We already build the upper half of a 1:12 radio-controlled excavator, and customers keep asking for a proper lower half: a tracked chassis that drives, steers by its tracks and carries the slewing mount. These people dig real soil and gravel in their gardens, often wet, so it has to look and move like the full-size machine and survive that. We expect to sell 200 a year. I'd like it to cost us about €1,200 to make, including bought parts.

The upper body weighs 17 kg with a full bucket, with its weight up to 30 mm ahead of the slew axis, and must turn without end. Its base is 128 mm across, with eighteen M2 screws on a 114 mm circle and pockets for six M3 heads on 118 mm. The slew gearmotor is up there too: a 16-tooth, module 1 pinion, 30 mm off the axis, giving 1 N m. So are the 11.1 V battery, the receiver and two sensorless brushless controllers with 3.5 mm bullet sockets, three per travel motor. The battery allows 80 W for travel. People do pick the whole machine up by the upper body.

The chassis should fit a case floor of 470 x 320 mm and weigh no more than 10 kg. Keep the mounting face no higher than 125 mm above the ground, with at least 40 mm free under the middle of the frame. Fully loaded, it should do at least 0.08 m/s, climb a 20 degree ramp and turn on the spot. An owner should be able to take up track wear, open a track and change a travel drive with hand tools.

## Design

**What the tracks must pull**

At the limits, chassis and upper body weigh 27 kg, or 265 N. I assume a rolling drag of 0.15. A 20 degree ramp then needs 265 x 0.34 + 0.15 x 265 x 0.94 = 128 N, or 64 N a track.

Turning on the spot drags the tracks sideways. With 339 mm of track on the ground and a friction of 0.6, the resisting moment is 0.6 x 265 x 0.339 / 4 = 13.5 N m. Over a 224 mm gauge that is 60 N a track, and 80 N with drag. On a sprocket of 33.4 mm pitch radius the ramp asks 2.1 N m and the turn 2.7 N m. I set the drives at 2.5 N m continuous and 5 N m peak.

**A drive inside the sprocket**

A gearmotor behind each beam would be simple, but it would stand far inboard, low down where the soil is. I put motor and reducer on the sprocket's own axis. The whole drive then takes 64.5 mm from its cover to its hub cap.

The motor is a bought 28 mm outrunner, 450 rpm/V, 40 W. It gives 0.021 N m per ampere. Two planetary stages of 5.5:1 would need 2.5 / (30 x 0.81 x 0.021) = 4.9 A, above its 4 A peak. Three stages give 166:1, and about 1 A does the work. The sprocket turns at 28 rpm, or 0.097 m/s.

All three stages run in one 42CrMo4 ring gear of module 0.5, so there is one bore to cut. At 5 N m the last three planet pins carry 5 / 0.00825 / 3 = 202 N each. Suns and planets are hobbed from 16MnCr5 and case-hardened. The hub runs on two sealed 40 x 50 x 6 bearings round the ring gear, with the track's centre line 1 mm inboard of the first bearing's middle. A stone caught in the track can pull on them with about 0.46 kN before the idler's spring reaches its stop, and driving forward at 5 N m makes that 0.61 kN, to be checked against the supplier's rating.

Switched off on the ramp, the machine pulls with 265 x 0.34 = 90 N, and only friction in the drives would resist. So a 6 mm shoulder screw locks each sprocket. It goes in from outside, through a tooth gap ahead of the axle, into a blind boss welded into the drive bracket. If one lock takes it all, the tooth's 25 degree flank presses with 90 / 0.906 = 99 N. At most 6.7 mm from the boss, that puts about 105 MPa in the thread's 4 mm core, little beside the 1,080 MPa yield of a 12.9 screw. A gap comes round every 9 mm of travel. For driving, each screw is stowed in a second boss on the rear web.

**Tracks that open with a screwdriver**

Rubber bands would be cheap, but they don't move like steel tracks. Shoes screwed to separate links mean hundreds of small screws per machine. I cast shoe and link in one, 48 a side at 18 mm pitch. That is 19,200 castings a year, enough to pay for an investment-casting die, where milling each link would break the cost aim. The holes are drilled and reamed in a jig, and the 42CrMo4 is quenched and tempered.

A 3 mm pin turns in each barrel and holds by a knurl in one ear. One link a side has a tapped ear and a slotted pin, and there the track opens. The sprocket has 23 teeth with a barrel in every second gap. As 23 is odd, the barrels use all the gaps in turn.

**Tension apart from sag**

Backing at 5 N m puts 150 N in both runs, so 300 N on the idler. A spring soft enough to set by hand would give way there and let the track climb its teeth. The spring, of 3 mm wire, has a rate of 12.9 N/mm. Squeezed from 111 to 85 mm it holds 335 N, and 463 N after 10 mm of recoil over a stone.

Nobody should fight that force to adjust sag. Yoke, spring and bulkhead are therefore one pack, preloaded on the bench. The pack slides by hand and two M5 screws clamp it to the beam's outboard wall. At 5 N m each they press with about 10 kN, and friction of 0.16 on one face holds 1.6 kN. The 9 mm of adjustment equals one whole link.

**Beams and a hollow centre**

Each beam is a folded 2 mm channel on a 3 mm sole plate. Milled aluminium beams would cost far more machine time. Seven rollers a side run on 4 mm hardened axles in sintered end blocks, with oil-filled bronze bushes. With the bucket slewed to one side, that track carries 133 + 5 / 0.224 = 155 N. If one roller takes it all, its bushes see 155 / (2 x 4 x 6) = 3.2 MPa.

A flat plate between the beams would leave the slip ring and plugs hanging in the open. They need depth anyway, so the centre is a box: two 2 mm skins with 22 mm between them, webs and a centre tube. The legs of the upper skin fall 19 degrees to pass under the tracks' upper runs. Skins and webs are laser-cut S235, and tabs in the floor locate the webs for welding. This needs no dedicated press tools at 200 a year. The seat for the slewing bearing is milled after welding, when the frame has stopped moving.

**Slewing round an open middle**

The pinion sits 30 mm off the axis, so it can drive an outer-toothed gear of 44 teeth or an inner-toothed one of 76. The small one would stand over the slip ring's 44.5 mm flange and cover its screws. The 76-tooth gear leaves the middle free and gives 4.75 N m from the pinion's 1 N m. Slewing on the ramp needs 167 x 0.03 x 0.34 = 1.7 N m plus seal drag.

The bearing goes outside that gear: one sealed four-point bearing, 100 x 116 x 8. It has to take the weight and, on level ground, the 5 N m of tilt (167 N x 30 mm) in 8 mm of height, which two ordinary bearings on a post could not do round the pinion. Drum, retainer and top plate are aluminium to save mass. The weight presses the drum onto the outer ring. The retainer's eighteen M2 screws keep it there when the upper body tips, and carry the chassis when someone lifts the machine: 98 N, or 5.4 N each on average.

**Six leads through a turning joint**

A capsule slip ring with six ways of 10 A carries the motor phases, which are limited to 2 A. From the centre tube each harness runs through a brazed 6 mm steel tube to a drive housing. Three 1.6 mm leads bundle to 3.4 mm in its 4.6 mm bore. A keyed plug at each end lets a drive or the slip ring come out without the harness. A foam pad behind the housing's cover is there to keep soil out.

**Building and servicing it**

The frame is welded, machined and painted first. Drives and tensioner packs are built on the bench, then fitted, followed by rollers, guards and slewing unit. The tracks go on last, with the idlers slid back. To change a drive, open the track, take off the cover, unplug the leads and undo six M3 screws. The drive then draws outward.

**Check against the brief**

- Case floor 470 x 320 mm: met, about 420 mm with the idlers fully out, and 283 mm over the hub caps.
- Mounting face: met, 112 mm of at most 125 mm.
- Free height of 40 mm under the middle: met, 50 mm under the belly screws and 44 mm under the lead tubes beside the beams. The drive housings beside the tracks hang to 13 mm.
- Mass of 10 kg: estimated at 9.2 kg; to be weighed.
- Payload of 17 kg: to be tested, as the slewing bearing's rating and life are still to be confirmed. On the ramp its tilt grows with the height of the upper body's centre of mass, which I must ask for.
- Endless slewing: met, neither bearing nor slip ring has a stop.
- Lifting by the upper body: to be tested; the screws' share is small beside the 1.2 kN proof load of an M2 screw of class 8.8.
- Wet soil and gravel: to be tested. The bearings are sealed, but track pins and rollers run in the open.
- Speed: 0.097 m/s expected; to be tested under load.
- Ramp: 128 N needed, 150 N continuous available; to be tested.
- Turning on the spot: 80 N a track, above the continuous 75 N but below the 150 N peak; to be tested, as the motors' heating must show how long they bear it.
- Power: met, two 40 W motors; at 2 A they draw about 44 W of the 80 W allowed.
- Upper-body interfaces: met, with a 128 mm plate, eighteen M2 threads on 114 mm, six M3 heads on 118 mm, the 76-tooth gear and six 3.5 mm plugs.
- Hand-tool service: met, with a screwdriver and hex keys of 1.3, 2.5 and 3 mm.
- Cost: not costed. Cast links, laser-cut sheet and bought motors, bearings and slip ring serve it. Broaching the inner teeth works against it, as its tools are dear for 200 a year. Quotes must settle whether €1,200 is enough.

Some points stay open. There is no brake, so a machine switched off on a slope may creep, and 27 kg can then run into someone. The owner therefore inches each track until a tooth gap faces its boss, and sets both lock screws with a 3 mm key before switching off, with the sticks at rest. Until both are set, nobody should stand below it. The locks don't help if battery or radio fails on the slope, and setting them puts fingers at a live sprocket. Each drive therefore needs a brake that closes without current, which isn't in the model yet. Before release the locks are to be tested with the fully loaded machine on the 20 degree ramp. The controllers are set to 2 A: at the motor's 4 A, backing would overrun the track spring. The clamp screws' heads stand 2.75 mm outside the shoes and can be knocked, so their plate needs a raised rim. The beam noses are open, so they need rinsing after wet digging. The lock bosses beside the sprockets are open too while driving, and soil packed in their threads must be picked out before the screws go in, until each boss gets a plug.

design.py (build123d, millimetres) builds the pieces and their assembly, and ends with product, the parts list, where each made piece names the folder of its shop programs. Its other words: bodies: what moves as one, the first standing still; joins: how the copies of a body hold; joints: a tree, each at 0 in the pose drawn; stops: copies that meet at the end of a range; loops: pins that close a linkage; couples: gears, screws, belts and cables; rolls: how it runs on the floor; springs: their two ends; cables: drawn only; order: each copy with the way it comes from, and how far; show: about six seconds of the product at work; along: threaded on before the wire is fixed; carries: the load of its use; yearly: how many are made in a year; spec: the ratings, loads, sizes and flows of such a product; drives: what moves each axis; tools: tool points with their payload; tolerances: datums, sizes and fits that matter, by piece. Part 1 of 3:

FILE: design.py
"""Crawler undercarriage with slewing mount: the lower half of a 1:12 radio-controlled excavator."""

import cmath
import math

from build123d import *


YEARLY = 200
SIDES = {"left": -1, "right": 1}
CLEAR = {2: 2.4, 2.5: 2.9, 3: 3.4, 5: 5.5}  # clearance holes by thread
COARSE = {2: 0.4, 2.5: 0.45, 3: 0.5, 5: 0.8}
SUNK = {2: 4.6, 2.5: 5.8, 3: 6.9}  # countersinks for ISO 10642 heads
TIGHT, RUNNING = 0.02, 0.05  # on the diameter: a press fit or a spigot's play; a running or bonded fit
BUSH_PLAY = 0.1  # before pressing: a bush's bore closes by about its interference
SHEET, WEB, PLATE = 2, 1.5, 4
BEND_R = 2

# ---- Tracks
GAUGE, PITCH, LINKS = 224, 18, 48
SHOE_W, SHOE_T, SHOE_LIFT, SHOE_GAP = 52, 1.5, 4, 0.4  # the lift is from the pin line to the shoe
GROUSER_H, GROUSER_FOOT, GROUSER_TIP, GROUSER_AT, GROUSER_RUN = 2.5, 2.6, 1.5, 3, 1
MUD_HOLE = (5, 4)
RAIL_H, BARREL_R, LUG_IN, LUG_OUT, EAR_IN, EAR_OUT, LUG_LAP, ROOT_R = 3.5, 2.75, 3.2, 6, 6.3, 9, 3, 0.5
PIN_D, PIN_PLAY, PIN_LEAD = 3, 0.1, 0.25  # the pin's play in the barrel; the lead-in of its holes
KNURL, KNURL_RIDGES, KNURL_L = (2.76, 3.14), 12, 2.4  # root and tip: a pin slides through both ears, and its knurl bites in the first
MASTER_PIN, MASTER_THREAD, MASTER_SLOT = 18, 3, (0.5, 1)  # the joint that a screw closes, ahead of the frame where a driver reaches it
TRACK_PIN = (PIN_D, 2 * EAR_OUT)
TRACK_X = GAUGE / 2
PIN_Z = SHOE_LIFT + SHOE_T + GROUSER_H
TEETH = 23  # hunting tooth: a barrel lies in every second gap
SPROCKET_R = PITCH / 2 / math.sin(2 * math.pi / TEETH)
SPROCKET_Y, SPROCKET_Z = -167, PIN_Z + SPROCKET_R
TIP_R, SEAT_R, FLANK, TOOTH_W = 35, 2.9, 25, 5.4
PHASE = {"left": -66, "right": -52}  # the first pin, from the top of the sprocket
IDLER_Y, IDLER_PIN_R = 172.2, 26
IDLER_Z = PIN_Z + IDLER_PIN_R
IDLER_R, IDLER_RIB_R, IDLER_W, IDLER_DISH = 20.85, 23, 18, (18.5, 5)
IDLER_AXLE, IDLER_BUSH_D, IDLER_BUSH_L = (6, 40), 9, 19.6
ROLLER_R, ROLLER_RIM, ROLLER_W, TREAD_W, ROLLER_WAIST = 9, 2, 23, 19, (6, 5)
FLANGE_LEAD = 0.8  # the inner face of a roller's flange leans back by this, and leads in a rail that stands off by its side play
ROLLER_YS = [-106 + 37 * k for k in range(7)]
ROLLER_Z = PIN_Z + RAIL_H + ROLLER_R
ROLLER_AXLE, BUSH_L = (4, 40), 24.6  # and the width over a roller's bushes
BUSH_D, BUSH_SEAT, BUSH_FLANGE, ROLLER_DISH_R = 8, 4, (12, 2), 7.5  # ISO 2795 flanged bush, one from each end, in an H7 bore
BUSH_Z = BUSH_L / 2 - BUSH_FLANGE[1]
BUSH_BORE, AXLE_D = ROLLER_AXLE[0] + 0.01, ROLLER_AXLE[0] - 0.02  # the bush is H8 once it is pressed in, and runs on an f7 shaft
CARRIER_R, CARRIER_RIM, CARRIER_YS, CARRIER_Z = 7, 1.5, (-40, 40), 70
STUB, STUB_THREAD, STUB_HEAD, CARRIER_BUSH_D = (6, 25), (5, 9.5), (10, 4.5), 9  # ISO 7379 shoulder screw

# ---- Beams; x counts from the middle of the track
BEAM_W, BEAM_TOP, BEAM_REAR, BEAM_NOSE = 48, 54, -122, 176
SOLE_W, SOLE_T, SOLE_Z = 50, 3, 24
SOLE_TOP = SOLE_Z + SOLE_T
ROLLER_WINDOW = (25, 22.6)
IDLER_SLOT_W, IDLER_SLOT_Y = 21, 136
ROOF_WINDOW, ROOF_WINDOW_Y = (28, 40), 78  # the bottom skin closes them
END_PLATE_IN, END_PLATE_Z = 37, (19, 57)
BLOCK_L, BLOCK_W, BLOCK_EAR, BLOCK_R, BLOCK_SCREW = 22, 7, 3, 4.5, 8.2
BLOCK_X = ROLLER_WINDOW[0] / 2 + BLOCK_W / 2
GAPS = [(a + b) / 2 for a, b in zip(ROLLER_YS, ROLLER_YS[1:])]
GUARD_YS, GUARD_W, GUARD_H, GUARD_NECK, GUARD_L, GUARD_SCREW = (GAPS[0], GAPS[-1]), 29, 17, 14, 30, 4.5
POST_W, POST_FOOT, POST_T = 12, 16, 10
POST_X = STUB[1] / 2

# ---- Tensioner
# Yoke, spring and bulkhead are one pack, preloaded on the bench by the lock nut. Backing at the peak of 5 N m puts 2 x 150 N on the idler; the spring
# (12.9 N/mm) holds 335 N, and 463 N at the end of its travel. The track's sag is set apart from that: the pack is pushed along the beam by hand and
# clamped to the outboard wall by two M5 screws (5 N m, 1.6 kN of grip), whose plate covers their slot.
TRAVEL, ROD_Z, TAKE_UP = 10, 41.5, (-2, 7)  # the take-up is half a pitch: one whole link
YOKE_PLAY, YOKE_FRONT, YOKE_BACK, YOKE_GAP, YOKE_THROAT = 0.3, 7, 35, 20, 25
YOKE_W, YOKE_H = BEAM_W - 2 * SHEET - 2 * YOKE_PLAY, BEAM_TOP - SHEET - SOLE_TOP - 2 * YOKE_PLAY
SPRING_WIRE, SPRING_D, SPRING_COILS, SPRING_FREE, SPRING_L = 3, 18, 19, 111, 85
BULKHEAD, BULKHEAD_FACE = (32, 22, 16), BEAM_W / 2 - SHEET  # it passes over the rollers, so that the pack draws out through the nose
BULKHEAD_Y = IDLER_Y - YOKE_BACK - SPRING_L - BULKHEAD[1] / 2
CLAMP_PLATE, CLAMP_SCREW, CLAMP_SCREW_Y, CLAMP_THREAD = (14, 38), (5, 12), 6, 9.5
ROD_THREAD, ROD_L, ROD_NOSE = 5, 150, 9  # so long that the lock nut starts before the spring is loaded
JAM_NUT_H, STOP_D, STOP_WALL = 2.5, 11, 2.5
STOP_L = SPRING_L - TRAVEL - JAM_NUT_H

# ---- Centre frame
TOP_Z, CREASE_X, SLOPE, LEG_L = 80, 59, 19, 64
FLOOR_Z = BEAM_TOP + SHEET
WAIST, KNEE, LEG_Y = (20, 63.5), 56, 86  # the edge of the top skin
BAY_X, BAY_Y, BAY_R = 66, 56, 28  # the bay between two legs
FLOOR_EDGE, FLOOR_LEDGE = ((0, 59.5), (86, 103), (130, 103)), 4
WEB_IN, SIDE_WEB_IN, WEB_END = 2, 3, 114
TAB_L, TAB_PLAY, TAB_X = 10, 0.6, 76
TUBE_D, TUBE_HOLE = 110, 8
HATCH_D, BELLY_D, BELLY_SCREW_R = 52, 72, 31
# A steel tube with one easy bend leads from each drive housing along the beam, up through the bottom skin and into the centre tube
CONDUIT_D, CONDUIT_WALL, CONDUIT_X, CONDUIT_Z = 6, 0.7, 84, 47
CONDUIT_R, CONDUIT_RISE, CONDUIT_IN, CONDUIT_END_R, CONDUIT_PLAY, CONDUIT_SLOT = 18, 20, 3, 49, 0.2, (24, 6.5)

# ---- Slewing unit
SLEW_ANGLE = -15
DECK_Z, DECK_D, DECK_T = 112, 128, 4
SKIRT_Z, SKIRT_BORE, SKIRT_SCREW_Z = 102.5, 124, 105.3
DRUM_Z, RETAINER_T, RETAINER_D, RETAINER_SCREW_R, RIM_SCREWS = 93, 2.5, 127, 61, 18
MOUNT_R, MOUNT_SCREWS, DECK_HOLE_R = 59, 6, 57
SLEW_BEARING, LIP_BORE, SHOULDER_D = (100, 116, 8), 110, 105  # sealed four-point thin-section bearing
RACE_TOP, SLEW_SPIGOT = DRUM_Z + SLEW_BEARING[2], SLEW_BEARING[0] - TIGHT
DRUM_FOOT = DRUM_Z + 0.15  # the race stands proud, so that the retainer clamps the narrowest one too
SLEW_MODULE, SLEW_TEETH, SLEW_PINION = 1, 76, 16
PINION_R, PINION_HOLE = SLEW_MODULE * (SLEW_TEETH - SLEW_PINION) / 2, 20
GEARMOTOR_HOLES = [(x, s * y) for x, y in ((19, 18), (40, 14)) for s in (-1, 1)]
GEAR_Z, GEAR_TOP, GEAR_SCREW_R, GEAR_SCREWS, GEAR_FLANGE, GEAR_RIM = 98, 107, 47, 8, 103.8, 87
SEAT_D, SEAT_WALL, SEAT_STEP, SEAT_TOP, SEAT_BORE, SEAT_PILOT = 108, 3, 92.4, 97.7, 87, 105
RETAINER_BORE = SEAT_D + 1.5  # a narrow gap round the seat ring, filled with grease, keeps grit off the bearing's seal
SEAT_FLOOR = (88.5, 91.5)  # the slip ring's screws stay 2.4 below the slew gear, and so below the pinion
SEAT_HOLES, SEAT_HOLE, SEAT_HOLE_R = 8, 18, 33
SLIP_D, SLIP_L, SLIP_FLANGE, SLIP_SCREW_R, SLIP_HOLE, SLIP_ROTOR, SLIP_STUB = 22, 28, (44.5, 2.4), 17.5, 5.5, 7.9, 8.9  # capsule slip ring
FLANGE_TOP, SLIP_SCREW_L = SEAT_FLOOR[1] + SLIP_FLANGE[1], 6
ROTOR_TOP = FLANGE_TOP + SLIP_STUB
COUPLING, COUPLING_Z = (7.7, 22.2, 15), 96  # a rubber bush turns the rotor and lines the outlet
OUTLET_D, BULLET, SLEEVE = 22, (3.5, 7), (4.6, 14)  # six leads rise through the middle of the plate to sleeved bullet plugs
PLUG, PLUG_PITCH = (11, 12, 6), 3  # each half of a three-pole crimp plug
PLUG_X, DRIVE_PLUG_X, LEAD_D = 34, 88, 1.6  # one plug lies in the centre tube, one under the drive cover

# ---- Travel drive; z counts along the axle from the middle of the chassis, y points forward
COVER_Z, SHROUD_R, NOSE_Z = 77, 28, (21, 55)
COVER_SCREW_R, COVER_GAP = 16, 0.5  # the cover seats on the cup, and lies flush inside the shroud
SEAL_T, SEAL_SQUEEZE = 3, 0.7  # a foam pad on its back presses on shroud and end plate all round
NOSE_Y = BEAM_REAR - PLATE - SPROCKET_Y
CUP_Z, BRACKET_Z = COVER_Z + SHEET, 96
CUP_D, CUP_BORE, CUP_FLOOR, CUP_FLANGE, CUP_SLOT, CUP_PILOT = 36, 30, 3, 54, 6, 18
MOUNT_SCREW_R, DISC_Z, DISC_D = 22, 103, 50
# A shoulder screw locks the sprocket: it passes through a tooth gap into a blind boss in the bracket. A second boss, on the rear web, stows it
LOCK_R, LOCK_Z, LOCK_D, LOCK_SPIGOT, LOCK_L, LOCK_STOW = SPROCKET_R + 1, 108, 10, 8, 15, (66, 64)
MOTOR_D, MOTOR_L, MOTOR_BASE, MOTOR_SHAFT, STATOR = 28, 20, 4, 3.17, (22, 8)
MOTOR_FLAT, PINION_BORE, PINION_FLAT, PINION_PILOT = 1.3, 3.2, 1.32, 2.5  # the flats count from the axis
MOTOR_HOLES = [(-8, 0), (8, 0), (0, -9.5), (0, 9.5)]  # the 16 x 19 motor face
MODULE, SUN_TEETH, PLANET_TEETH, SHIFT, BACKLASH, FACE = 0.5, 12, 21, 0.3, 0.05, 6
RING_TEETH = SUN_TEETH + 2 * PLANET_TEETH
ORBIT, STAGE_RATIO, RING_TIP_R = MODULE * (SUN_TEETH + PLANET_TEETH) / 2, 1 + RING_TEETH / SUN_TEETH, 13.05
RING_Z, RING_END, RING_NECK, RING_PILOT, RING_SCREW_R, COLLAR = DISC_Z + PLATE, 134, 34, 29.5, 17, (42.5, 1.9)
# Each stage is packed with 1 g of lithium EP grease, NLGI 2, as it is laid in; the hub cap comes off to renew it
CARRIER_D, CARRIER_T, PLANET_PIN, PIN_LENGTHS, FLOAT = 25.9, 3, 4, (9, 10), 0.15
PLANET_HUB_R, PLANET_RELIEF = 3.5, 0.25  # a planet bears on its hub, and the ends of its teeth run free
THRUST_WASHER, THRUST_Z = (8, 29.3, 0.5), RING_Z + 1  # it covers the motor's screws for the first planets
SPLINE_D, SPLINE_BORE = 6.4, 5.7  # a sun's teeth, turned down, are its spline in the carrier
STAGE_Z = [THRUST_Z + THRUST_WASHER[2] + FLOAT + k * (FACE + CARRIER_T + 2 * FLOAT) for k in range(3)]
HUB_BEARING, BEARING_Z, SNAP = (40, 50, 6), 110, (51.2, 1.5, 2.3)  # 6708-2RS; groove, thickness and width of an SB 50 snap ring
SPACER = (47, 49.9, 2)  # it takes the press force from one outer ring to the other; the collar is narrower, so the balls carry none
BEARING_ZS = (BEARING_Z, BEARING_Z + HUB_BEARING[2] + SPACER[2])
BEARING_END = BEARING_ZS[1] + HUB_BEARING[2]
# The standing inner rings slide on (g6); the turning outer rings are lightly tight (M6), which takes 8 of the 15 to 33 microns of C3 clearance
INNER_SEAT, OUTER_SEAT = HUB_BEARING[0] - TIGHT, HUB_BEARING[1] - TIGHT / 2
HUB_Z, HUB_D, HUB_STEP, BARREL_D, HUB_SHOULDER, HUB_BORE, HUB_END = 107.4, 56, 126.5, 48, 47, 36, 138  # behind the cap
CAP_T, CAP_SCREW_R, CAP_SCREWS, CAP_BOSS, CAP_PIN_DEPTH = 3.5, 20.75, 16, 25, 4.3
CAP_Z = STAGE_Z[2] + FACE + FLOAT

# ---- Half sections of the turned pieces: (radius, z), and a chamfer where the corner has one
SEAT_RING = [
    (SEAT_D / 2 - SEAT_WALL, TOP_Z - SHEET), (SEAT_PILOT / 2, TOP_Z - SHEET, 0.5), (SEAT_PILOT / 2, TOP_Z), (SEAT_D / 2, TOP_Z), (SEAT_D / 2, SEAT_STEP, 0.4),
    (SHOULDER_D / 2, SEAT_STEP), (SHOULDER_D / 2, DRUM_Z), (SLEW_SPIGOT / 2, DRUM_Z), (SLEW_SPIGOT / 2, SEAT_TOP, 0.5), (SEAT_BORE / 2, SEAT_TOP),
    (SEAT_BORE / 2, SEAT_FLOOR[1]), (SLIP_D / 2 + 0.1, SEAT_FLOOR[1], 0.4), (SLIP_D / 2 + 0.1, SEAT_FLOOR[0]), (SEAT_D / 2 - SEAT_WALL, SEAT_FLOOR[0], 2)]
DRUM = [
    (SLEW_BEARING[1] / 2, DRUM_FOOT, 0.5), (DECK_D / 2, DRUM_FOOT, 0.3), (DECK_D / 2, SKIRT_Z - 0.2), (SKIRT_BORE / 2 - RUNNING, SKIRT_Z - 0.2),
    (SKIRT_BORE / 2 - RUNNING, DECK_Z - DECK_T, 0.5), (LIP_BORE / 2, DECK_Z - DECK_T, 0.3), (LIP_BORE / 2, RACE_TOP), (SLEW_BEARING[1] / 2, RACE_TOP)]
TOP_PLATE = [
    (OUTLET_D / 2, DECK_Z - DECK_T, 0.3), (SKIRT_BORE / 2, DECK_Z - DECK_T), (SKIRT_BORE / 2, SKIRT_Z, 0.3), (DECK_D / 2, SKIRT_Z), (DECK_D / 2, DECK_Z, 0.5), (OUTLET_D / 2, DECK_Z, 0.3)]
SLEW_TIP_R = SLEW_MODULE * (SLEW_TEETH / 2 - 0.9)
SLEW_GEAR = [
    (SLEW_TIP_R, GEAR_Z), (SLEW_SPIGOT / 2, GEAR_Z, 0.5), (SLEW_SPIGOT / 2, RACE_TOP), (SHOULDER_D / 2, RACE_TOP),
    (SHOULDER_D / 2, GEAR_FLANGE, 0.3), (GEAR_RIM / 2, GEAR_FLANGE), (GEAR_RIM / 2, GEAR_TOP, 0.3), (SLEW_TIP_R, GEAR_TOP)]
MOTOR_CUP = [
    (CUP_PILOT / 2, CUP_Z), (CUP_D / 2 - TIGHT, CUP_Z, 0.5), (CUP_D / 2 - TIGHT, BRACKET_Z + PLATE), (CUP_FLANGE / 2, BRACKET_Z + PLATE, 0.3), (CUP_FLANGE / 2, DISC_Z + 1.5, 0.3),
    (DISC_D / 2, DISC_Z + 1.5, 0.3), (DISC_D / 2, DISC_Z), (CUP_BORE / 2, DISC_Z), (CUP_BORE / 2, CUP_Z + CUP_FLOOR, 3), (CUP_PILOT / 2, CUP_Z + CUP_FLOOR)]
ADAPTOR_DISC = [
    (4, DISC_Z), (DISC_D / 2 - TIGHT, DISC_Z, 0.4), (DISC_D / 2 - TIGHT, RING_Z, 0.3), (RING_PILOT / 2 - TIGHT, RING_Z), (RING_PILOT / 2 - TIGHT, RING_Z + 1, 0.3), (4, RING_Z + 1)]
TEETH_Z = THRUST_Z + THRUST_WASHER[2] + 0.1
RING_GEAR = [
    (RING_PILOT / 2, RING_Z, 0.3), (INNER_SEAT / 2, RING_Z, 0.4), (INNER_SEAT / 2, BEARING_ZS[1] - COLLAR[1]), (COLLAR[0] / 2, BEARING_ZS[1] - COLLAR[1]),
    (COLLAR[0] / 2, BEARING_ZS[1]), (INNER_SEAT / 2, BEARING_ZS[1]), (INNER_SEAT / 2, BEARING_END, 0.4), (RING_NECK / 2, BEARING_END),
    (RING_NECK / 2, RING_END, 0.4), (RING_TIP_R, RING_END), (RING_TIP_R, TEETH_Z), (RING_PILOT / 2, TEETH_Z)]
SNAP_GROOVE = (BEARING_Z - SNAP[1] - 0.1, BEARING_Z)
SPROCKET_HUB = [
    (OUTER_SEAT / 2, HUB_Z, 0.3), (HUB_D / 2, HUB_Z, 0.3), (HUB_D / 2, TRACK_X - TOOTH_W / 2), (TIP_R, TRACK_X - TOOTH_W / 2, 0.6), (TIP_R, TRACK_X + TOOTH_W / 2, 0.6),
    (HUB_D / 2, TRACK_X + TOOTH_W / 2), (HUB_D / 2, HUB_STEP, 1), (BARREL_D / 2, HUB_STEP), (BARREL_D / 2, HUB_END, 0.2), (HUB_BORE / 2, HUB_END, 0.4),
    (HUB_BORE / 2, BEARING_END + 0.6), (HUB_SHOULDER / 2, BEARING_END + 0.6), (HUB_SHOULDER / 2, BEARING_END), (OUTER_SEAT / 2, BEARING_END)]
HUB_CAP = [
    (0, CAP_Z), (CAP_BOSS / 2, CAP_Z, 0.3), (CAP_BOSS / 2, RING_END + 1), (HUB_BORE / 2 - TIGHT, RING_END + 1, 0.4), (HUB_BORE / 2 - TIGHT, HUB_END),
    (BARREL_D / 2, HUB_END, 0.2), (BARREL_D / 2, HUB_END + CAP_T, 0.4), (0, HUB_END + CAP_T)]
SUN_TIP_R, PLANET_TIP_R = MODULE * (SUN_TEETH / 2 + 1 + SHIFT), MODULE * (PLANET_TEETH / 2 + 1 - SHIFT)
SUN = [(0, -CARRIER_T), (SPLINE_D / 2, -CARRIER_T, 0.3), (SPLINE_D / 2, 0), (SUN_TIP_R, 0), (SUN_TIP_R, FACE + FLOAT), (0, FACE + FLOAT)]


def both_ends(half):
    """The section of a wheel that is alike on both sides of z = 0."""
    return [(r, -z, *c) for r, z, *c in half] + half[::-1]


def sleeve(bore, outside, length, inner=0.0, outer=0.0):
    return [(bore / 2, 0, inner), (outside / 2, 0, outer), (outside / 2, length, outer), (bore / 2, length, inner)]


def spool(hub, tread, rim, *waist):
    return both_ends([*hub, (tread + rim, ROLLER_W / 2, 0.4), (tread + rim, TREAD_W / 2 + FLANGE_LEAD), (tread, TREAD_W / 2), *waist])


BOTTOM_ROLLER = spool(
    [(BUSH_D / 2, BUSH_Z, 0.3), (ROLLER_DISH_R, BUSH_Z), (ROLLER_DISH_R, ROLLER_W / 2, 0.3)],
    ROLLER_R, ROLLER_RIM, (ROLLER_R, ROLLER_WAIST[0] / 2), (ROLLER_WAIST[1], ROLLER_WAIST[0] / 2))
CARRIER_ROLLER = spool([(CARRIER_BUSH_D / 2, ROLLER_W / 2, 0.3)], CARRIER_R, CARRIER_RIM)
CARRIER_BUSH = sleeve(STUB[0] + BUSH_PLAY, CARRIER_BUSH_D + TIGHT, BUSH_L, outer=0.4)
IDLER = both_ends([
    (IDLER_BUSH_D / 2, IDLER_W / 2 - IDLER_DISH[1], 0.4), (IDLER_DISH[0], IDLER_W / 2 - IDLER_DISH[1], 1.5), (IDLER_DISH[0], IDLER_W / 2, 0.5),
    (IDLER_R, IDLER_W / 2, 0.5), (IDLER_R, TOOTH_W / 2), (IDLER_RIB_R, TOOTH_W / 2, 0.6)])
IDLER_BUSH = sleeve(IDLER_AXLE[0] + BUSH_PLAY, IDLER_BUSH_D + TIGHT, IDLER_BUSH_L, outer=0.4)
PINION = sleeve(PINION_PILOT, 2 * SUN_TIP_R, FACE, inner=0.6)
PLANET_BORE = PLANET_PIN + RUNNING
PLANET = [(PLANET_BORE / 2, 0, 0.2), (PLANET_HUB_R, 0), (PLANET_TIP_R, PLANET_RELIEF), (PLANET_TIP_R, FACE - PLANET_RELIEF), (PLANET_HUB_R, FACE), (PLANET_BORE / 2, FACE, 0.2)]
BEARING_SPACER = sleeve(*SPACER, outer=0.2)
PLANET_CARRIER = sleeve(SPLINE_BORE, CARRIER_D, CARRIER_T, inner=0.3, outer=0.3)


# ---- Sketch helpers
def polar(r, angle):
    return (r * math.cos(math.radians(angle)), r * math.sin(math.radians(angle)))


def circle_of(r, count, start=0):
    return [polar(r, start + 360 * k / count) for k in range(count)]


def chamfered(section):
    """The corners of a section, each chamfer as two of them."""
    points = []
    for k, (r, z, *size) in enumerate(section):
        if not any(size):
            points.append((r, z))
            continue
        for other in (section[k - 1], section[(k + 1) % len(section)]):
            share = size[0] / math.dist((r, z), other[:2])
            points.append((r + (other[0] - r) * share, z + (other[1] - z) * share))
    return points


def half_section(section):
    with BuildSketch(Plane.XZ) as sketch:
        Polygon(*chamfered(section), align=None)
    return sketch.sketch


def tooth_flank(module, teeth, shift, backlash, root, tip):
    """Five (radius, half angle) points up an involute flank of 20 degrees."""
    pressure = math.radians(20)
    base = module * teeth / 2 * math.cos(pressure)
    half = (math.pi / 2 + 2 * shift * math.tan(pressure) - backlash / module) / teeth + math.tan(pressure) - pressure
    low = max(root, base)
    radii = [low + (tip - low) * k / 4 for k in range(5)]
    return [(r, math.degrees(half - math.tan(math.acos(base / r)) + math.acos(base / r))) for r in radii]


def gear_outline(module, teeth, shift, backlash, root, tip):
    """A spur gear with a tooth on +x. With a negative backlash it is the opening of a ring gear."""
    flank = tooth_flank(module, teeth, shift, backlash, root, tip)[::2]
    step, foot = 360 / teeth, flank[0][1]
    with BuildSketch() as sketch:
        with BuildLine():
            for at in (step * k for k in range(teeth)):
                for way in (-1, 1):
                    ThreePointArc(*[polar(r, at + way * a) for r, a in flank])
                    if flank[0][0] > root:
                        Line(polar(root, at + way * foot), polar(flank[0][0], at + way * foot))
                Line(polar(tip, at - flank[2][1]), polar(tip, at + flank[2][1]))
                Line(polar(root, at + foot), polar(root, at + step - foot))
        make_face()
    return sketch.sketch


def spur(teeth, shift):
    pitch_r = MODULE * teeth / 2
    return gear_outline(MODULE, teeth, shift, BACKLASH, pitch_r - MODULE * (1.25 - shift), pitch_r + MODULE * (1 + shift))


RING_FORM = (MODULE, RING_TEETH, -SHIFT, -BACKLASH, RING_TIP_R - 0.05, MODULE * (RING_TEETH / 2 + 1.25 - SHIFT))
SPLINE_FORM = (MODULE, SUN_TEETH, SHIFT, 0, SPLINE_BORE / 2 - 0.02, SPLINE_D / 2 + 0.1)
SLEW_FORM = (SLEW_MODULE, SLEW_TEETH, 0, -2 * BACKLASH, SLEW_TIP_R - 0.05, SLEW_MODULE * (SLEW_TEETH / 2 + 1.25))


def sprocket_gap():
    """One gap on +x: a seat for the barrel, and straight flanks that run out past the tips."""
    x, y = polar(SEAT_R, 90 + FLANK)
    dx, dy = polar(3.5, FLANK)
    return [(SPROCKET_R + x + dx, -y - dy), (SPROCKET_R + x, -y), (SPROCKET_R - SEAT_R, 0), (SPROCKET_R + x, y), (SPROCKET_R + x + dx, y + dy)]


def flank_angle(z, way):
    """Which way the lower (1) or the upper (-1) flank of a drive housing looks; it meets the end plate at the height z."""
    corner = Vector(z - SPROCKET_Z, NOSE_Y)
    return math.degrees(math.atan2(corner.Y, corner.X) + way * math.acos(SHROUD_R / corner.length))


def teardrop_edge(short, inset=0.0):
    """The edge of a drive housing, or one this far inside it: round at the axle, tapering to this far short of the beam's end plate; x is up."""
    with BuildLine() as edge:
        touches = []
        for z, way in zip(NOSE_Z, (1, -1)):
            angle = flank_angle(z, way)
            touch, along = Vector(polar(SHROUD_R - inset, angle)), Vector(polar(1, angle - way * 90))
            Line(touch, touch + along * ((NOSE_Y - short - touch.Y) / along.Y))
            touches.append(touch)
        ThreePointArc(touches[0], (0, inset - SHROUD_R), touches[1])
    return edge.wire()


def teardrop(short=0.0, inset=0.0):
    edge = teardrop_edge(short, inset)
    with BuildSketch() as sketch:
        with BuildLine():
            add(edge)
            Line(edge @ 0, edge @ 1)
        make_face()
    return sketch.sketch


def mirrored(quarter):
    """A whole outline from its quarter in +x, +y."""
    half = quarter + [(x, -y) for x, y in quarter[::-1]]
    return half + [(-x, y) for x, y in half[::-1] if x]


def corners(sketch, test):
    return [v for v in sketch.vertices() if test(abs(v.X), abs(v.Y))]


def turned(section):
    with BuildPart() as piece:
        revolve(half_section(section), Axis.Z)
    return piece.part


def blind(d, depth):
    """A drilled hole of this full depth with its point, down from z = 0."""
    return turned([(0, 0), (0, -depth - 0.3 * d), (d / 2, -depth), (d / 2, 0)])


def tapped(d, depth):
    """A blind tapped hole: the thread at its major diameter, then the tap drill's run-out and point."""
    core, end = (d - COARSE[d]) / 2, depth + 2 * COARSE[d]
    return turned([(0, 0), (0, -end - 0.6 * core), (core, -end), (core, -depth), (d / 2, -depth), (d / 2, 0)])


def under(z):
    """The plane of a face that looks down, with x as in the piece."""
    return Plane((0, 0, z), x_dir=(1, 0, 0), z_dir=(0, 0, -1))


# ---- Track and running gear
def link_casting():
    """Shoe and link in one casting. The barrel is at the origin, the ears at y = PITCH, the grousers up."""
    top, start, end = SHOE_LIFT + SHOE_T, SHOE_GAP / 2, PITCH - SHOE_GAP / 2
    with BuildPart() as link:
        with BuildSketch(Plane.XY.offset(SHOE_LIFT)):
            with Locations((0, PITCH / 2)):
                Rectangle(SHOE_W, end - start)
                RectangleRounded(*MUD_HOLE, ROOT_R, mode=Mode.SUBTRACT)
        extrude(amount=SHOE_T)
        for y in (GROUSER_AT, PITCH - GROUSER_AT):
            for z, length, width in ((top, SHOE_W - 1, GROUSER_FOOT), (PIN_Z, SHOE_W - 1 - 2 * GROUSER_RUN, GROUSER_TIP)):
                with BuildSketch(Plane((0, y, z))):
                    Rectangle(length, width)
            loft(ruled=True)
        fillet([e for e in link.edges().filter_by_position(Axis.Z, top - 0.01, top + 0.01).filter_by(Axis.X) if SHOE_W / 2 < e.length < SHOE_W - 0.5], ROOT_R)
        with BuildSketch(Plane.YZ):  # barrel
            Circle(BARREL_R)
            Polygon((start, 0), (BARREL_R, 0), (BARREL_R, SHOE_LIFT), (start, SHOE_LIFT), align=None)
        extrude(amount=LUG_IN, both=True)
        for way in (-1, 1):
            for eye, edge, far, x0, x1 in ((0, start, (PITCH + LUG_LAP) / 2, LUG_IN, LUG_OUT), (PITCH, end, (PITCH - LUG_LAP) / 2, EAR_IN, EAR_OUT)):
                with BuildSketch(Plane.YZ.offset(way * x0)):  # the two offset halves of a rail
                    with Locations((eye, 0)):
                        Circle(RAIL_H)
                    with BuildLine():
                        Polyline((eye, -RAIL_H), (far, -RAIL_H), (far, SHOE_LIFT), (edge, SHOE_LIFT), (edge, 0), (eye, 0), close=True)
                    make_face()
                extrude(amount=x1 - x0, dir=(way, 0, 0))
            with Locations((way * (LUG_OUT + EAR_IN) / 2, PITCH / 2, (SHOE_LIFT - RAIL_H) / 2)):
                Box(EAR_IN - LUG_OUT, LUG_LAP, SHOE_LIFT + RAIL_H)
        roots = link.edges().filter_by_position(Axis.Z, SHOE_LIFT - 0.01, SHOE_LIFT + 0.01)
        fillet([e for e in roots if LUG_IN - 0.1 < abs(e.center().X) < EAR_OUT + 0.1 and start + 1 < e.center().Y < end - 1], ROOT_R)
    return link.part


BARREL_BORE, EAR_BORE = PIN_D + PIN_PLAY, PIN_D + RUNNING


def drilled_link(far_ear):
    """The pin enters from +x; far_ear is the diameter of the hole in which it ends."""
    with BuildPart() as link:
        add(link_casting())
        for x, y, d, depth in ((LUG_OUT, 0, BARREL_BORE, 2 * LUG_OUT), (EAR_OUT, PITCH, EAR_BORE, EAR_OUT)):
            with Locations(Plane.YZ.offset(x)), Locations((y, 0)):
                add(turned([(0, 0), (0, -depth), (d / 2, -depth), (d / 2, -PIN_LEAD), (d / 2 + PIN_LEAD, 0)]), mode=Mode.SUBTRACT)
        with Locations(Plane.YZ), Locations((PITCH, 0)):
            Cylinder(far_ear / 2, EAR_OUT, align=(Align.CENTER, Align.CENTER, Align.MAX), mode=Mode.SUBTRACT)
    return link.part


def make_track_link():
    return drilled_link(EAR_BORE)


def make_master_link():
    """The same casting, with its far ear tapped M3 for the master pin."""
    return drilled_link(PIN_D)


def make_idler():
    return turned(IDLER)


def make_idler_bush():
    return turned(IDLER_BUSH)


def make_bottom_roller():
    return turned(BOTTOM_ROLLER)


def make_carrier_roller():
    return turned(CARRIER_ROLLER)


def make_carrier_bush():
    return turned(CARRIER_BUSH)


def make_end_block():
    """Axle along z; the face that bears on the sole plate looks to +y."""
    back = SOLE_Z - ROLLER_Z
    with BuildPart() as block:
        with BuildSketch() as outline:
            with BuildLine():
                side = [(BLOCK_R, -1), (BLOCK_R, back - BLOCK_EAR), (BLOCK_L / 2, back - BLOCK_EAR), (BLOCK_L / 2, back)]
                Polyline(*side, *[(-x, y) for x, y in side[::-1]])
                ThreePointArc((-BLOCK_R, -1), (0, -BLOCK_R), (BLOCK_R, -1))
            make_face()
            fillet(corners(outline, lambda x, y: abs(x - BLOCK_R) < 0.01 and abs(y - back + BLOCK_EAR) < 0.01), 1)
            fillet(corners(outline, lambda x, y: x > BLOCK_L / 2 - 0.01), 0.5)
            Circle((ROLLER_AXLE[0] + RUNNING) / 2, mode=Mode.SUBTRACT)
        extrude(amount=BLOCK_W / 2, both=True)
        with Locations(Plane.XZ.offset(-back - 1)), Locations((-BLOCK_SCREW, 0), (BLOCK_SCREW, 0)):
            Cylinder(CLEAR[2.5] / 2, 4 * BLOCK_EAR, mode=Mode.SUBTRACT)
    return block.part


def make_chain_guard():
    """Its back, which bears on the sole plate, is z = 0."""
    half, flare = GUARD_W / 2, GUARD_H - 7
    with BuildPart() as guard:
        with BuildSketch(Plane.XZ):
            with Locations((0, -GUARD_H)):
                RectangleRounded(GUARD_W, 2 * GUARD_H, BEND_R + SHEET)
                RectangleRounded(GUARD_W - 2 * SHEET, 2 * (GUARD_H - SHEET), BEND_R, mode=Mode.SUBTRACT)
        extrude(amount=GUARD_L, both=True)
        with BuildSketch(Plane.YZ):
            cheek = [(GUARD_NECK / 2, 0), (GUARD_NECK / 2, -6), (GUARD_L / 2, -flare), (GUARD_L / 2, -GUARD_H)]
            Polygon(*[(-y, z) for y, z in cheek], *cheek[::-1], align=None)
        extrude(amount=half, both=True, mode=Mode.INTERSECT)
        with Locations((-GUARD_SCREW, 0), (GUARD_SCREW, 0)):
            Hole(CLEAR[2.5] / 2, SHEET)
    return guard.part


def make_yoke():
    """The axle is at y = 0, the sliding face at z = 0."""
    with BuildPart() as yoke:
        with BuildSketch() as plan:
            with Locations((0, (YOKE_FRONT - YOKE_BACK) / 2)):
                Rectangle(YOKE_W, YOKE_FRONT + YOKE_BACK)
            fillet(plan.vertices(), 2)
            RectangleRounded(YOKE_GAP, 2 * YOKE_THROAT, 5.5, mode=Mode.SUBTRACT)
        extrude(amount=YOKE_H)
        with BuildSketch(Plane.XZ):  # the upper edges clear the channel's bends
            with Locations((-YOKE_W / 2, YOKE_H), (YOKE_W / 2, YOKE_H)):
                RegularPolygon(BEND_R, 4)
        extrude(amount=YOKE_BACK, both=True, mode=Mode.SUBTRACT)
        with Locations((0, 0, IDLER_Z - SOLE_TOP)):
            Cylinder((IDLER_AXLE[0] - TIGHT) / 2, YOKE_W, rotation=(0, 90, 0), mode=Mode.SUBTRACT)
        with Locations(Plane.XZ.offset(YOKE_BACK)), Locations((0, ROD_Z - SOLE_TOP)):
            Hole(ROD_THREAD / 2, YOKE_BACK - YOKE_THROAT)
    return yoke.part


def make_bulkhead():
    """The rod runs along y through the origin; the face that is clamped to the beam's wall looks to +x."""
    with BuildPart() as bulkhead:
        with Locations((BULKHEAD_FACE, 0, 0)):
            Box(*BULKHEAD, align=(Align.MAX, Align.CENTER, Align.CENTER))
        Cylinder(CLEAR[5] / 2, BULKHEAD[1], rotation=(90, 0, 0), mode=Mode.SUBTRACT)
        with Locations(Plane.YZ.offset(BULKHEAD_FACE)), Locations((-CLAMP_SCREW_Y, 0), (CLAMP_SCREW_Y, 0)):
            add(tapped(CLAMP_SCREW[0], CLAMP_THREAD), mode=Mode.SUBTRACT)
    return bulkhead.part


CLAMP_HOLES = [(0, -CLAMP_SCREW_Y), (0, CLAMP_SCREW_Y)]


def make_clamp_plate():
    with BuildPart() as plate:
        with BuildSketch():
            RectangleRounded(*CLAMP_PLATE, 2)
            with Locations(CLAMP_HOLES):
                Circle(CLEAR[CLAMP_SCREW[0]] / 2, mode=Mode.SUBTRACT)
        extrude(amount=SHEET)
    return plate.part


def make_stop_tube():
    """It guides the spring. The jam nut on its end locks the rod in the yoke, and meets the bulkhead."""
    return turned(sleeve(STOP_D - 2 * STOP_WALL, STOP_D, STOP_L))


def make_track_spring():
    return turned(sleeve(SPRING_D - 2 * SPRING_WIRE, SPRING_D, SPRING_L))


# ---- Beams
BLOCK_HOLES = [(x, y + dy) for y in ROLLER_YS for x in (-BLOCK_X, BLOCK_X) for dy in (-BLOCK_SCREW, BLOCK_SCREW)]
GUARD_HOLES = [(x, y) for y in GUARD_YS for x in (-GUARD_SCREW, GUARD_SCREW)]


def idler_slot():
    with BuildSketch() as sketch:
        with Locations((0, BEAM_NOSE)):
            RectangleRounded(IDLER_SLOT_W, 2 * (BEAM_NOSE - IDLER_SLOT_Y), 3)
    return sketch.sketch


def make_sole_plate():
    with BuildPart() as sole:
        with BuildSketch():
            with Locations((0, (BEAM_REAR + BEAM_NOSE) / 2)):
                Rectangle(SOLE_W, BEAM_NOSE - BEAM_REAR)
            add(idler_slot(), mode=Mode.SUBTRACT)
            with Locations([(0, y) for y in ROLLER_YS]):
                RectangleRounded(*ROLLER_WINDOW, 1, mode=Mode.SUBTRACT)
        extrude(amount=SOLE_T)
        with Locations(BLOCK_HOLES + GUARD_HOLES):
            Hole(2.5 / 2)
    return sole.part


def make_right_beam_channel():
    """Its edges stand on z = 0."""
    high = BEAM_TOP - SOLE_TOP
    with BuildPart() as channel:
        with BuildSketch(Plane.XZ.offset(-BEAM_REAR)):
            RectangleRounded(BEAM_W, 2 * high, BEND_R + SHEET)
            RectangleRounded(BEAM_W - 2 * SHEET, 2 * (high - SHEET), BEND_R, mode=Mode.SUBTRACT)
            split(bisect_by=Plane.XZ, keep=Keep.BOTTOM)
        extrude(amount=BEAM_REAR - BEAM_NOSE)
        with BuildSketch(Plane.XY.offset(high)):
            add(idler_slot())
            with Locations((0, -ROOF_WINDOW_Y), (0, ROOF_WINDOW_Y)):
                RectangleRounded(*ROOF_WINDOW, 4)
        extrude(amount=-SHEET, mode=Mode.SUBTRACT)
        with BuildSketch(Plane.YZ):  # the clamp screws slide in this slot
            with Locations((BULKHEAD_Y + sum(TAKE_UP) / 2, ROD_Z - SOLE_TOP)):
                SlotCenterToCenter(2 * CLAMP_SCREW_Y + TAKE_UP[1] - TAKE_UP[0], CLEAR[CLAMP_SCREW[0]])
        extrude(amount=BEAM_W, mode=Mode.SUBTRACT)
    return channel.part


def make_left_beam_channel():
    with BuildPart() as channel:
        add(mirror(make_right_beam_channel(), Plane.YZ, mode=Mode.PRIVATE))
    return channel.part


def make_end_plate():
    """Seen from behind on the right beam; x counts from the middle of the track, y from the floor."""
    with BuildPart() as plate:
        with BuildSketch():
            with Locations(((SOLE_W / 2 - END_PLATE_IN) / 2, sum(END_PLATE_Z) / 2)):
                RectangleRounded(SOLE_W / 2 + END_PLATE_IN, END_PLATE_Z[1] - END_PLATE_Z[0], 1.5)
            with Locations((CONDUIT_X - TRACK_X, CONDUIT_Z)):
                Circle((CONDUIT_D + CONDUIT_PLAY) / 2, mode=Mode.SUBTRACT)
        extrude(amount=PLATE / 2, both=True)
    return plate.part


def make_drive_bracket(bore=CUP_D):
    with BuildPart() as bracket:
        with BuildSketch():
            add(teardrop())
            Circle(bore / 2, mode=Mode.SUBTRACT)
            with Locations((0, CUP_D / 2)):  # the motor's leads pass through this notch, which the cup's flange covers
                SlotOverall(16, CUP_SLOT + 1, rotation=90, mode=Mode.SUBTRACT)
            with Locations((0, LOCK_R)):
                Circle(LOCK_SPIGOT / 2 + 0.1, mode=Mode.SUBTRACT)
        extrude(amount=PLATE / 2, both=True)
        with PolarLocations(MOUNT_SCREW_R, 6):
            Hole(CLEAR[3] / 2)
    return bracket.part


def make_lock_boss():
    """The lock screw's shoulder bears on z = 0; the step bears on the drive bracket."""
    step = BRACKET_Z + PLATE - LOCK_Z
    with BuildPart() as boss:
        revolve(half_section([(0, -LOCK_L), (LOCK_SPIGOT / 2, -LOCK_L, 0.3), (LOCK_SPIGOT / 2, step), (LOCK_D / 2, step), (LOCK_D / 2, 0, 0.3), (0, 0)]), Axis.Z)
        add(tapped(STUB_THREAD[0], STUB_THREAD[1] + 0.5), mode=Mode.SUBTRACT)
    return boss.part


SHROUD_W = BRACKET_Z - COVER_Z


def make_shroud():
    with BuildPart() as shroud:
        with BuildSketch():
            with BuildLine():
                add(teardrop_edge(0))
                offset(amount=WEB, side=Side.RIGHT)
            make_face()
        extrude(amount=SHROUD_W / 2, both=True)
    return shroud.part


def make_carrier_post():
    """The stub axle is at the origin, the foot toward -y."""
    high = CARRIER_Z - BEAM_TOP
    with BuildPart() as post:
        with BuildSketch():
            with BuildLine():
                Polyline((-POST_W / 2, 0), (-POST_FOOT / 2, -high), (POST_FOOT / 2, -high), (POST_W / 2, 0))
                ThreePointArc((POST_W / 2, 0), (0, POST_W / 2), (-POST_W / 2, 0))
            make_face()
        extrude(amount=POST_T / 2, both=True)
        Hole(STUB_THREAD[0] / 2)
    return post.part


# ---- Centre frame; z counts from the floor
LEG = Plane((CREASE_X, 0, TOP_Z), x_dir=(math.cos(math.radians(SLOPE)), 0, -math.sin(math.radians(SLOPE))), z_dir=(math.sin(math.radians(SLOPE)), 0, math.cos(math.radians(SLOPE))))
END_WEB_Y, END_WEB_LEG_Y = WAIST[1] - WEB_IN, LEG_Y - WEB_IN
SIDE_WEB_X, SIDE_WEB_Y = BAY_X - SIDE_WEB_IN, BAY_Y + SIDE_WEB_IN
CONDUIT_ANGLES = (-135, -45)  # seen from above, the conduits aim at the slew axis
CONDUIT_KNEE_R, CONDUIT_SLOPE = CONDUIT_X * math.sqrt(2), math.tan(math.radians(CONDUIT_RISE))
CONDUIT_WAY = Vector(*polar(-1, CONDUIT_ANGLES[1]), CONDUIT_SLOPE).normalized()  # of the right one's rising leg
CONDUIT_BEND = math.degrees(math.acos(CONDUIT_WAY.Y))
CONDUIT_LEGS = [
    length - CONDUIT_R * math.tan(math.radians(CONDUIT_BEND / 2))
    for length in (-CONDUIT_X - BEAM_REAR + CONDUIT_IN, (CONDUIT_KNEE_R - CONDUIT_END_R) * math.hypot(1, CONDUIT_SLOPE))]


def make_top_skin():
    setback = (BEND_R + SHEET) * math.tan(math.radians(SLOPE / 2))
    flat = CREASE_X - setback
    with BuildPart() as skin:
        with BuildSketch(Plane.XY.offset(TOP_Z)) as deck:
            Polygon(*mirrored([WAIST, (KNEE, LEG_Y), (flat, LEG_Y)])[::-1], align=None)
            fillet(corners(deck, lambda x, y: abs(x - WAIST[0]) < 0.01), 25)
            fillet(corners(deck, lambda x, y: abs(x - KNEE) < 0.01), 5)
            Circle(SEAT_PILOT / 2 + 0.15, mode=Mode.SUBTRACT)
        extrude(amount=-SHEET)
        with BuildSketch(Plane.YZ.offset(flat)):
            with Locations((0, TOP_Z - SHEET / 2)):
                Rectangle(2 * LEG_Y, SHEET)
        revolve(axis=Axis((flat, 0, TOP_Z - SHEET - BEND_R), (0, 1, 0)), revolution_arc=SLOPE)
        with BuildSketch(LEG):
            with Locations(((setback + LEG_L) / 2, 0)):
                Rectangle(LEG_L - setback, 2 * LEG_Y)
            with Locations(((BAY_X - CREASE_X) / LEG.x_dir.X + LEG_L, 0)):
                RectangleRounded(2 * LEG_L, 2 * BAY_Y, BAY_R, mode=Mode.SUBTRACT)
        extrude(amount=-SHEET)
        split(bisect_by=Plane.YZ)
        mirror(about=Plane.YZ)
    return skin.part


def make_bottom_skin():
    with BuildPart() as skin:
        with BuildSketch(Plane.XY.offset(BEAM_TOP)) as plan:
            Polygon(*mirrored(list(FLOOR_EDGE))[::-1], align=None)
            fillet(corners(plan, lambda x, y: x < FLOOR_EDGE[1][0] + 0.01), 30)
            with Locations([(way * (BAY_X + FLOOR_LEDGE + LEG_L), 0) for way in (-1, 1)]):
                RectangleRounded(2 * LEG_L, 2 * (BAY_Y - FLOOR_LEDGE), BAY_R - FLOOR_LEDGE, mode=Mode.SUBTRACT)
            Circle(HATCH_D / 2, mode=Mode.SUBTRACT)
            for angle in CONDUIT_ANGLES:
                with Locations(polar(CONDUIT_KNEE_R - (BEAM_TOP + SHEET / 2 - CONDUIT_Z) / CONDUIT_SLOPE, angle)):
                    SlotOverall(*CONDUIT_SLOT, rotation=angle, mode=Mode.SUBTRACT)
            with Locations(mirrored([(TAB_X, END_WEB_LEG_Y - SHEET / 2)])):
                Rectangle(TAB_L + TAB_PLAY, SHEET + TAB_PLAY, mode=Mode.SUBTRACT)
            with Locations([(way * (SIDE_WEB_X - WEB / 2), 0) for way in (-1, 1)]):
                Rectangle(SHEET, 2 * TAB_L + TAB_PLAY, mode=Mode.SUBTRACT)
        extrude(amount=SHEET)
        with PolarLocations(BELLY_SCREW_R, 4, 45):
            Hole(2 / 2)
    return skin.part


def make_end_web():
    """The front web; turned half round it is the rear one."""
    half = [(WAIST[0] + 0.5, END_WEB_Y), (KNEE + 0.5, END_WEB_LEG_Y), (WEB_END, END_WEB_LEG_Y)]
    lean = SHEET * math.tan(math.atan2(END_WEB_LEG_Y - END_WEB_Y, KNEE - WAIST[0]) / 2)
    back = [(x + lean * (x < WEB_END), y - SHEET) for x, y in half]
    with BuildPart() as web:
        with BuildSketch(Plane.XY.offset(FLOOR_Z)) as plan:
            Polygon((0, END_WEB_Y - SHEET), *back, *half[::-1], (0, END_WEB_Y), align=None)
            for (x, y), radius in ((half[0], 3), (back[0], 3 + SHEET), (half[1], 3 + SHEET), (back[1], 3)):
                fillet(plan.vertices().sort_by_distance((x, y))[0], radius)
        extrude(amount=TOP_Z - SHEET - FLOOR_Z)
        split(bisect_by=LEG.offset(-SHEET - 0.05), keep=Keep.BOTTOM)
        with Locations((TAB_X, END_WEB_LEG_Y - SHEET / 2, FLOOR_Z)):
            Box(TAB_L, SHEET, 2 * SHEET - 0.4)
        mirror(about=Plane.YZ)
    return web.part


def leg_underside(x):
    return TOP_Z - (x - CREASE_X) * math.tan(math.radians(SLOPE)) - SHEET / math.cos(math.radians(SLOPE))


def make_side_web():
    """The right web; turned half round it is the left one. Its upper edge is cut square, and follows the leg down."""
    radius = BAY_R + SIDE_WEB_IN
    centre = Vector(SIDE_WEB_X + radius, SIDE_WEB_Y - radius)
    with BuildPart() as slope:
        for angle in range(90, 181, 15):
            spot = centre + Vector(polar(radius, angle))
            with BuildSketch(Plane((spot.X, spot.Y, leg_underside(spot.X)), x_dir=(*polar(1, angle), 0), z_dir=(*polar(1, angle - 90), 0))):
                Rectangle(4 * WEB, TOP_Z, align=(Align.CENTER, Align.MIN))
        loft()
    with BuildPart() as web:
        with BuildSketch(Plane.XY.offset(FLOOR_Z)):
            with Locations((SIDE_WEB_X + LEG_L, 0)):
                RectangleRounded(2 * (LEG_L + WEB), 2 * (SIDE_WEB_Y + WEB), radius + WEB)
                RectangleRounded(2 * LEG_L, 2 * SIDE_WEB_Y, radius, mode=Mode.SUBTRACT)
            Rectangle(WEB_END, LEG_Y, align=Align.MIN, mode=Mode.INTERSECT)
        extrude(amount=leg_underside(SIDE_WEB_X) - FLOOR_Z + 1)
        add(slope.part, mode=Mode.SUBTRACT)
        with BuildSketch(Plane.XZ):
            Polygon(*((x, leg_underside(x)) for x in (centre.X, WEB_END + 1)), (WEB_END + 1, TOP_Z), (centre.X, TOP_Z), align=None)
        extrude(amount=-LEG_Y, mode=Mode.SUBTRACT)
        with Locations((SIDE_WEB_X, 0, leg_underside(SIDE_WEB_X))):
            Box(4 * WEB, 2 * centre.Y, TOP_Z, align=(Align.CENTER, Align.CENTER, Align.MIN), mode=Mode.SUBTRACT)
        with Locations((SIDE_WEB_X - WEB / 2, TAB_L / 2, FLOOR_Z)):
            Box(WEB, TAB_L, 2 * SHEET - 0.4)
        mirror(about=Plane.XZ)
    return web.part


TUBE_L, TUBE_HOLE_Z = TOP_Z - SHEET - FLOOR_Z, CONDUIT_Z + (CONDUIT_KNEE_R - (TUBE_D - SHEET) / 2) * CONDUIT_SLOPE - FLOOR_Z


def radial(r, angle, z):
    """A plane on a round face, looking outward."""
    return Plane((*polar(r, angle), z), x_dir=(0, 0, 1), z_dir=(*polar(1, angle), 0))


def make_centre_tube():
    with BuildPart() as tube:
        revolve(half_section(sleeve(TUBE_D - 2 * SHEET, TUBE_D, TUBE_L)), Axis.Z)
        with Locations([radial(TUBE_D / 2, a, TUBE_HOLE_Z) for a in CONDUIT_ANGLES]):
            Hole(TUBE_HOLE / 2, 3 * SHEET)
    return tube.part


def conduit_path():
    """From the mouth in the end plate along y, then bent toward x."""
    with BuildLine() as path:
        first = Line((0, 0), (0, CONDUIT_LEGS[0]))
        bend = JernArc(first @ 1, first % 1, CONDUIT_R, -CONDUIT_BEND)
        Line(bend @ 1, bend @ 1 + bend % 1 * CONDUIT_LEGS[1])
    return path.wire()


def make_lead_conduit():
    path = conduit_path()
    with BuildPart() as conduit:
        with BuildSketch(Plane.XZ):
            Circle(CONDUIT_D / 2)
            Circle(CONDUIT_D / 2 - CONDUIT_WALL, mode=Mode.SUBTRACT)
        sweep(path=path)
    return conduit.part


def make_belly_cover():
    with BuildPart() as cover:
        with BuildSketch():
            Circle(BELLY_D / 2)
            with PolarLocations(BELLY_SCREW_R, 4, 45):
                Circle(CLEAR[2] / 2, mode=Mode.SUBTRACT)
        extrude(amount=SHEET)
    return cover.part


# ---- Slewing unit; z counts from the floor
def make_seat_ring():
    with BuildPart() as seat:
        revolve(half_section(SEAT_RING), Axis.Z)
        with Locations((0, 0, SEAT_TOP)), PolarLocations(GEAR_SCREW_R, GEAR_SCREWS):
            add(tapped(3, 5.5), mode=Mode.SUBTRACT)
        with PolarLocations(SLIP_SCREW_R, 3):
            Hole(3 / 2, DECK_Z)
        with PolarLocations(SEAT_HOLE_R, SEAT_HOLES, 180 / SEAT_HOLES):
            Hole(SEAT_HOLE / 2, DECK_Z)
    return seat.part


def make_slew_gear():
    with BuildPart() as gear:
        revolve(half_section(SLEW_GEAR), Axis.Z)
        extrude(gear_outline(*SLEW_FORM), DECK_Z, dir=(0, 0, 1), mode=Mode.SUBTRACT)
        with Locations((0, 0, GEAR_FLANGE)), PolarLocations(GEAR_SCREW_R, GEAR_SCREWS):
            Hole(CLEAR[3] / 2)
    return gear.part

RIM_ANGLES = [360 * k / RIM_SCREWS for k in range(RIM_SCREWS)]


def make_slew_drum():
    with BuildPart() as drum:
        revolve(half_section(DRUM), Axis.Z)
        with Locations(under(DRUM_FOOT)), PolarLocations(RETAINER_SCREW_R, RIM_SCREWS):
            add(tapped(2, 4.5), mode=Mode.SUBTRACT)
        with Locations((0, 0, DECK_Z - DECK_T)), PolarLocations(MOUNT_R, MOUNT_SCREWS, 30):
            add(tapped(3, 4.8), mode=Mode.SUBTRACT)
        with Locations([radial(SKIRT_BORE / 2, a, SKIRT_SCREW_Z) for a in RIM_ANGLES]):
            Hole(2 / 2, 8)
    return drum.part


def make_bearing_retainer():
    with BuildPart() as retainer:
        with BuildSketch():
            Circle(RETAINER_D / 2)
            Circle(RETAINER_BORE / 2, mode=Mode.SUBTRACT)
        extrude(amount=RETAINER_T)
        with PolarLocations(RETAINER_SCREW_R, RIM_SCREWS):
            Hole(CLEAR[2] / 2)
    return retainer.part


def make_top_plate():
    with BuildPart() as plate:
        revolve(half_section(TOP_PLATE), Axis.Z)
        with Locations((0, 0, DECK_Z)):
            with Locations((PINION_R, 0)):
                Hole(PINION_HOLE / 2, DECK_T)
            with Locations(GEARMOTOR_HOLES):
                Hole(2.5 / 2, DECK_T)
            with PolarLocations(DECK_HOLE_R, RIM_SCREWS):
                Hole(2 / 2, DECK_T)
            with PolarLocations(MOUNT_R, MOUNT_SCREWS, 30):
                Hole(CLEAR[3] / 2, DECK_T)
        with Locations([radial(DECK_D / 2, a, SKIRT_SCREW_Z) for a in RIM_ANGLES]):
            add(turned([(0, -3), (CLEAR[2] / 2, -3), (CLEAR[2] / 2, (CLEAR[2] - SUNK[2]) / 2), (SUNK[2] / 2 + 0.2, 0.2), (0, 0.2)]), mode=Mode.SUBTRACT)
    return plate.part


# ---- Travel drive
def make_left_cover():
    """Its outer face is z = 0 and looks down."""
    with BuildPart() as cover:
        with BuildSketch() as outline:
            add(teardrop(COVER_GAP, WEB + COVER_GAP))
            fillet(outline.vertices().sort_by(Axis.Y)[-2:], 1)
        extrude(amount=SHEET)
        with Locations(under(0)), PolarLocations(COVER_SCREW_R, 6):
            CounterSinkHole(CLEAR[2] / 2, SUNK[2] / 2, SHEET, 90)
    return cover.part


def make_right_cover():
    with BuildPart() as cover:
        add(mirror(make_left_cover(), Plane.YZ, mode=Mode.PRIVATE))
    return cover.part


def make_cover_seal():
    """As it is cut, larger than the housing; it closes round the cup too."""
    with BuildPart() as seal:
        with BuildSketch() as outline:
            add(teardrop(-SEAL_SQUEEZE, WEB - SEAL_SQUEEZE))
            fillet(outline.vertices().sort_by(Axis.Y)[-2:], 1)
            Circle(CUP_D / 2 - SEAL_SQUEEZE, mode=Mode.SUBTRACT)
        extrude(amount=SEAL_T / 2, both=True)
    return seal.part


CUP_SLOT_Z, CUP_SLOT_Y = 92, 17


def make_motor_cup():
    with BuildPart() as cup:
        revolve(half_section(MOTOR_CUP), Axis.Z)
        with BuildSketch(Plane.XY.offset(CUP_SLOT_Z)):  # the way out for the leads
            SlotCenterPoint((0, CUP_SLOT_Y - 3), (0, CUP_SLOT_Y), CUP_SLOT)
        extrude(amount=DISC_Z - CUP_SLOT_Z, mode=Mode.SUBTRACT)
        with Locations((0, 0, DISC_Z)), PolarLocations(MOUNT_SCREW_R, 6):
            Hole(CLEAR[3] / 2, PLATE)
        with Locations(under(CUP_Z)), PolarLocations(COVER_SCREW_R, 6):
            add(tapped(2, 3.6), mode=Mode.SUBTRACT)
    return cup.part


def make_adaptor_disc():
    with BuildPart() as disc:
        revolve(half_section(ADAPTOR_DISC), Axis.Z)
        with Locations((0, 0, RING_Z + 1)), Locations(MOTOR_HOLES):
            CounterSinkHole(CLEAR[3] / 2, SUNK[3] / 2, PLATE + 1, 90)
        with Locations(under(DISC_Z)):
            with PolarLocations(RING_SCREW_R, 6, 30):
                CounterSinkHole(CLEAR[2.5] / 2, SUNK[2.5] / 2, PLATE, 90)
            with PolarLocations(MOUNT_SCREW_R, 6):
                Hole(3 / 2, PLATE)
    return disc.part


def make_thrust_washer():
    with BuildPart() as washer:
        with BuildSketch():
            Circle(THRUST_WASHER[1] / 2)
            Circle(THRUST_WASHER[0] / 2, mode=Mode.SUBTRACT)
        extrude(amount=THRUST_WASHER[2])
    return washer.part


def make_bearing_spacer():
    return turned(BEARING_SPACER)


def make_ring_gear():
    with BuildPart() as ring:
        revolve(half_section(RING_GEAR), Axis.Z)
        extrude(gear_outline(*RING_FORM), RING_END, dir=(0, 0, 1), mode=Mode.SUBTRACT)
        with Locations(under(RING_Z)), PolarLocations(RING_SCREW_R, 6, 30):
            add(tapped(2.5, 5), mode=Mode.SUBTRACT)
    return ring.part


def toothed(section, teeth, shift):
    with BuildPart() as gear:
        extrude(spur(teeth, shift), 2 * FACE, both=True)
        revolve(half_section(section), Axis.Z, mode=Mode.INTERSECT)
    return gear.part


def make_motor_pinion():
    with BuildPart() as pinion:
        add(toothed(PINION, SUN_TEETH, SHIFT))
        with BuildSketch():  # the bore has the flat of the motor's shaft
            Circle(PINION_BORE / 2)
            split(bisect_by=Plane.YZ.offset(PINION_FLAT), keep=Keep.BOTTOM)
        extrude(amount=FACE, mode=Mode.SUBTRACT)
    return pinion.part


def make_sun_gear():
    return toothed(SUN, SUN_TEETH, SHIFT)


def make_planet_gear():
    return toothed(PLANET, PLANET_TEETH, -SHIFT)


def make_planet_carrier():
    with BuildPart() as carrier:
        revolve(half_section(PLANET_CARRIER), Axis.Z)
        extrude(gear_outline(*SPLINE_FORM), CARRIER_T, dir=(0, 0, 1), mode=Mode.SUBTRACT)
        with PolarLocations(ORBIT, 3):
            Hole((PLANET_PIN - TIGHT) / 2)
    return carrier.part


def make_sprocket_hub():
    gap = sprocket_gap()
    with BuildPart() as hub:
        revolve(half_section(SPROCKET_HUB), Axis.Z)
        with BuildSketch(Plane.XY.offset(SNAP_GROOVE[0])):
            Circle(SNAP[0] / 2)
        extrude(amount=SNAP_GROOVE[1] - SNAP_GROOVE[0], mode=Mode.SUBTRACT)
        with BuildSketch(mode=Mode.PRIVATE) as one:
            with BuildLine():
                ThreePointArc(*gap[1:4])
                Polyline(gap[3], gap[4], gap[0], gap[1])
            make_face()
        with BuildSketch(Plane.XY.offset(TRACK_X)):
            with PolarLocations(0, TEETH):
                add(one.sketch)
        extrude(amount=TOOTH_W, both=True, mode=Mode.SUBTRACT)
        with Locations((0, 0, HUB_END)), PolarLocations(CAP_SCREW_R, CAP_SCREWS):
            add(tapped(2, 5.2), mode=Mode.SUBTRACT)
    return hub.part
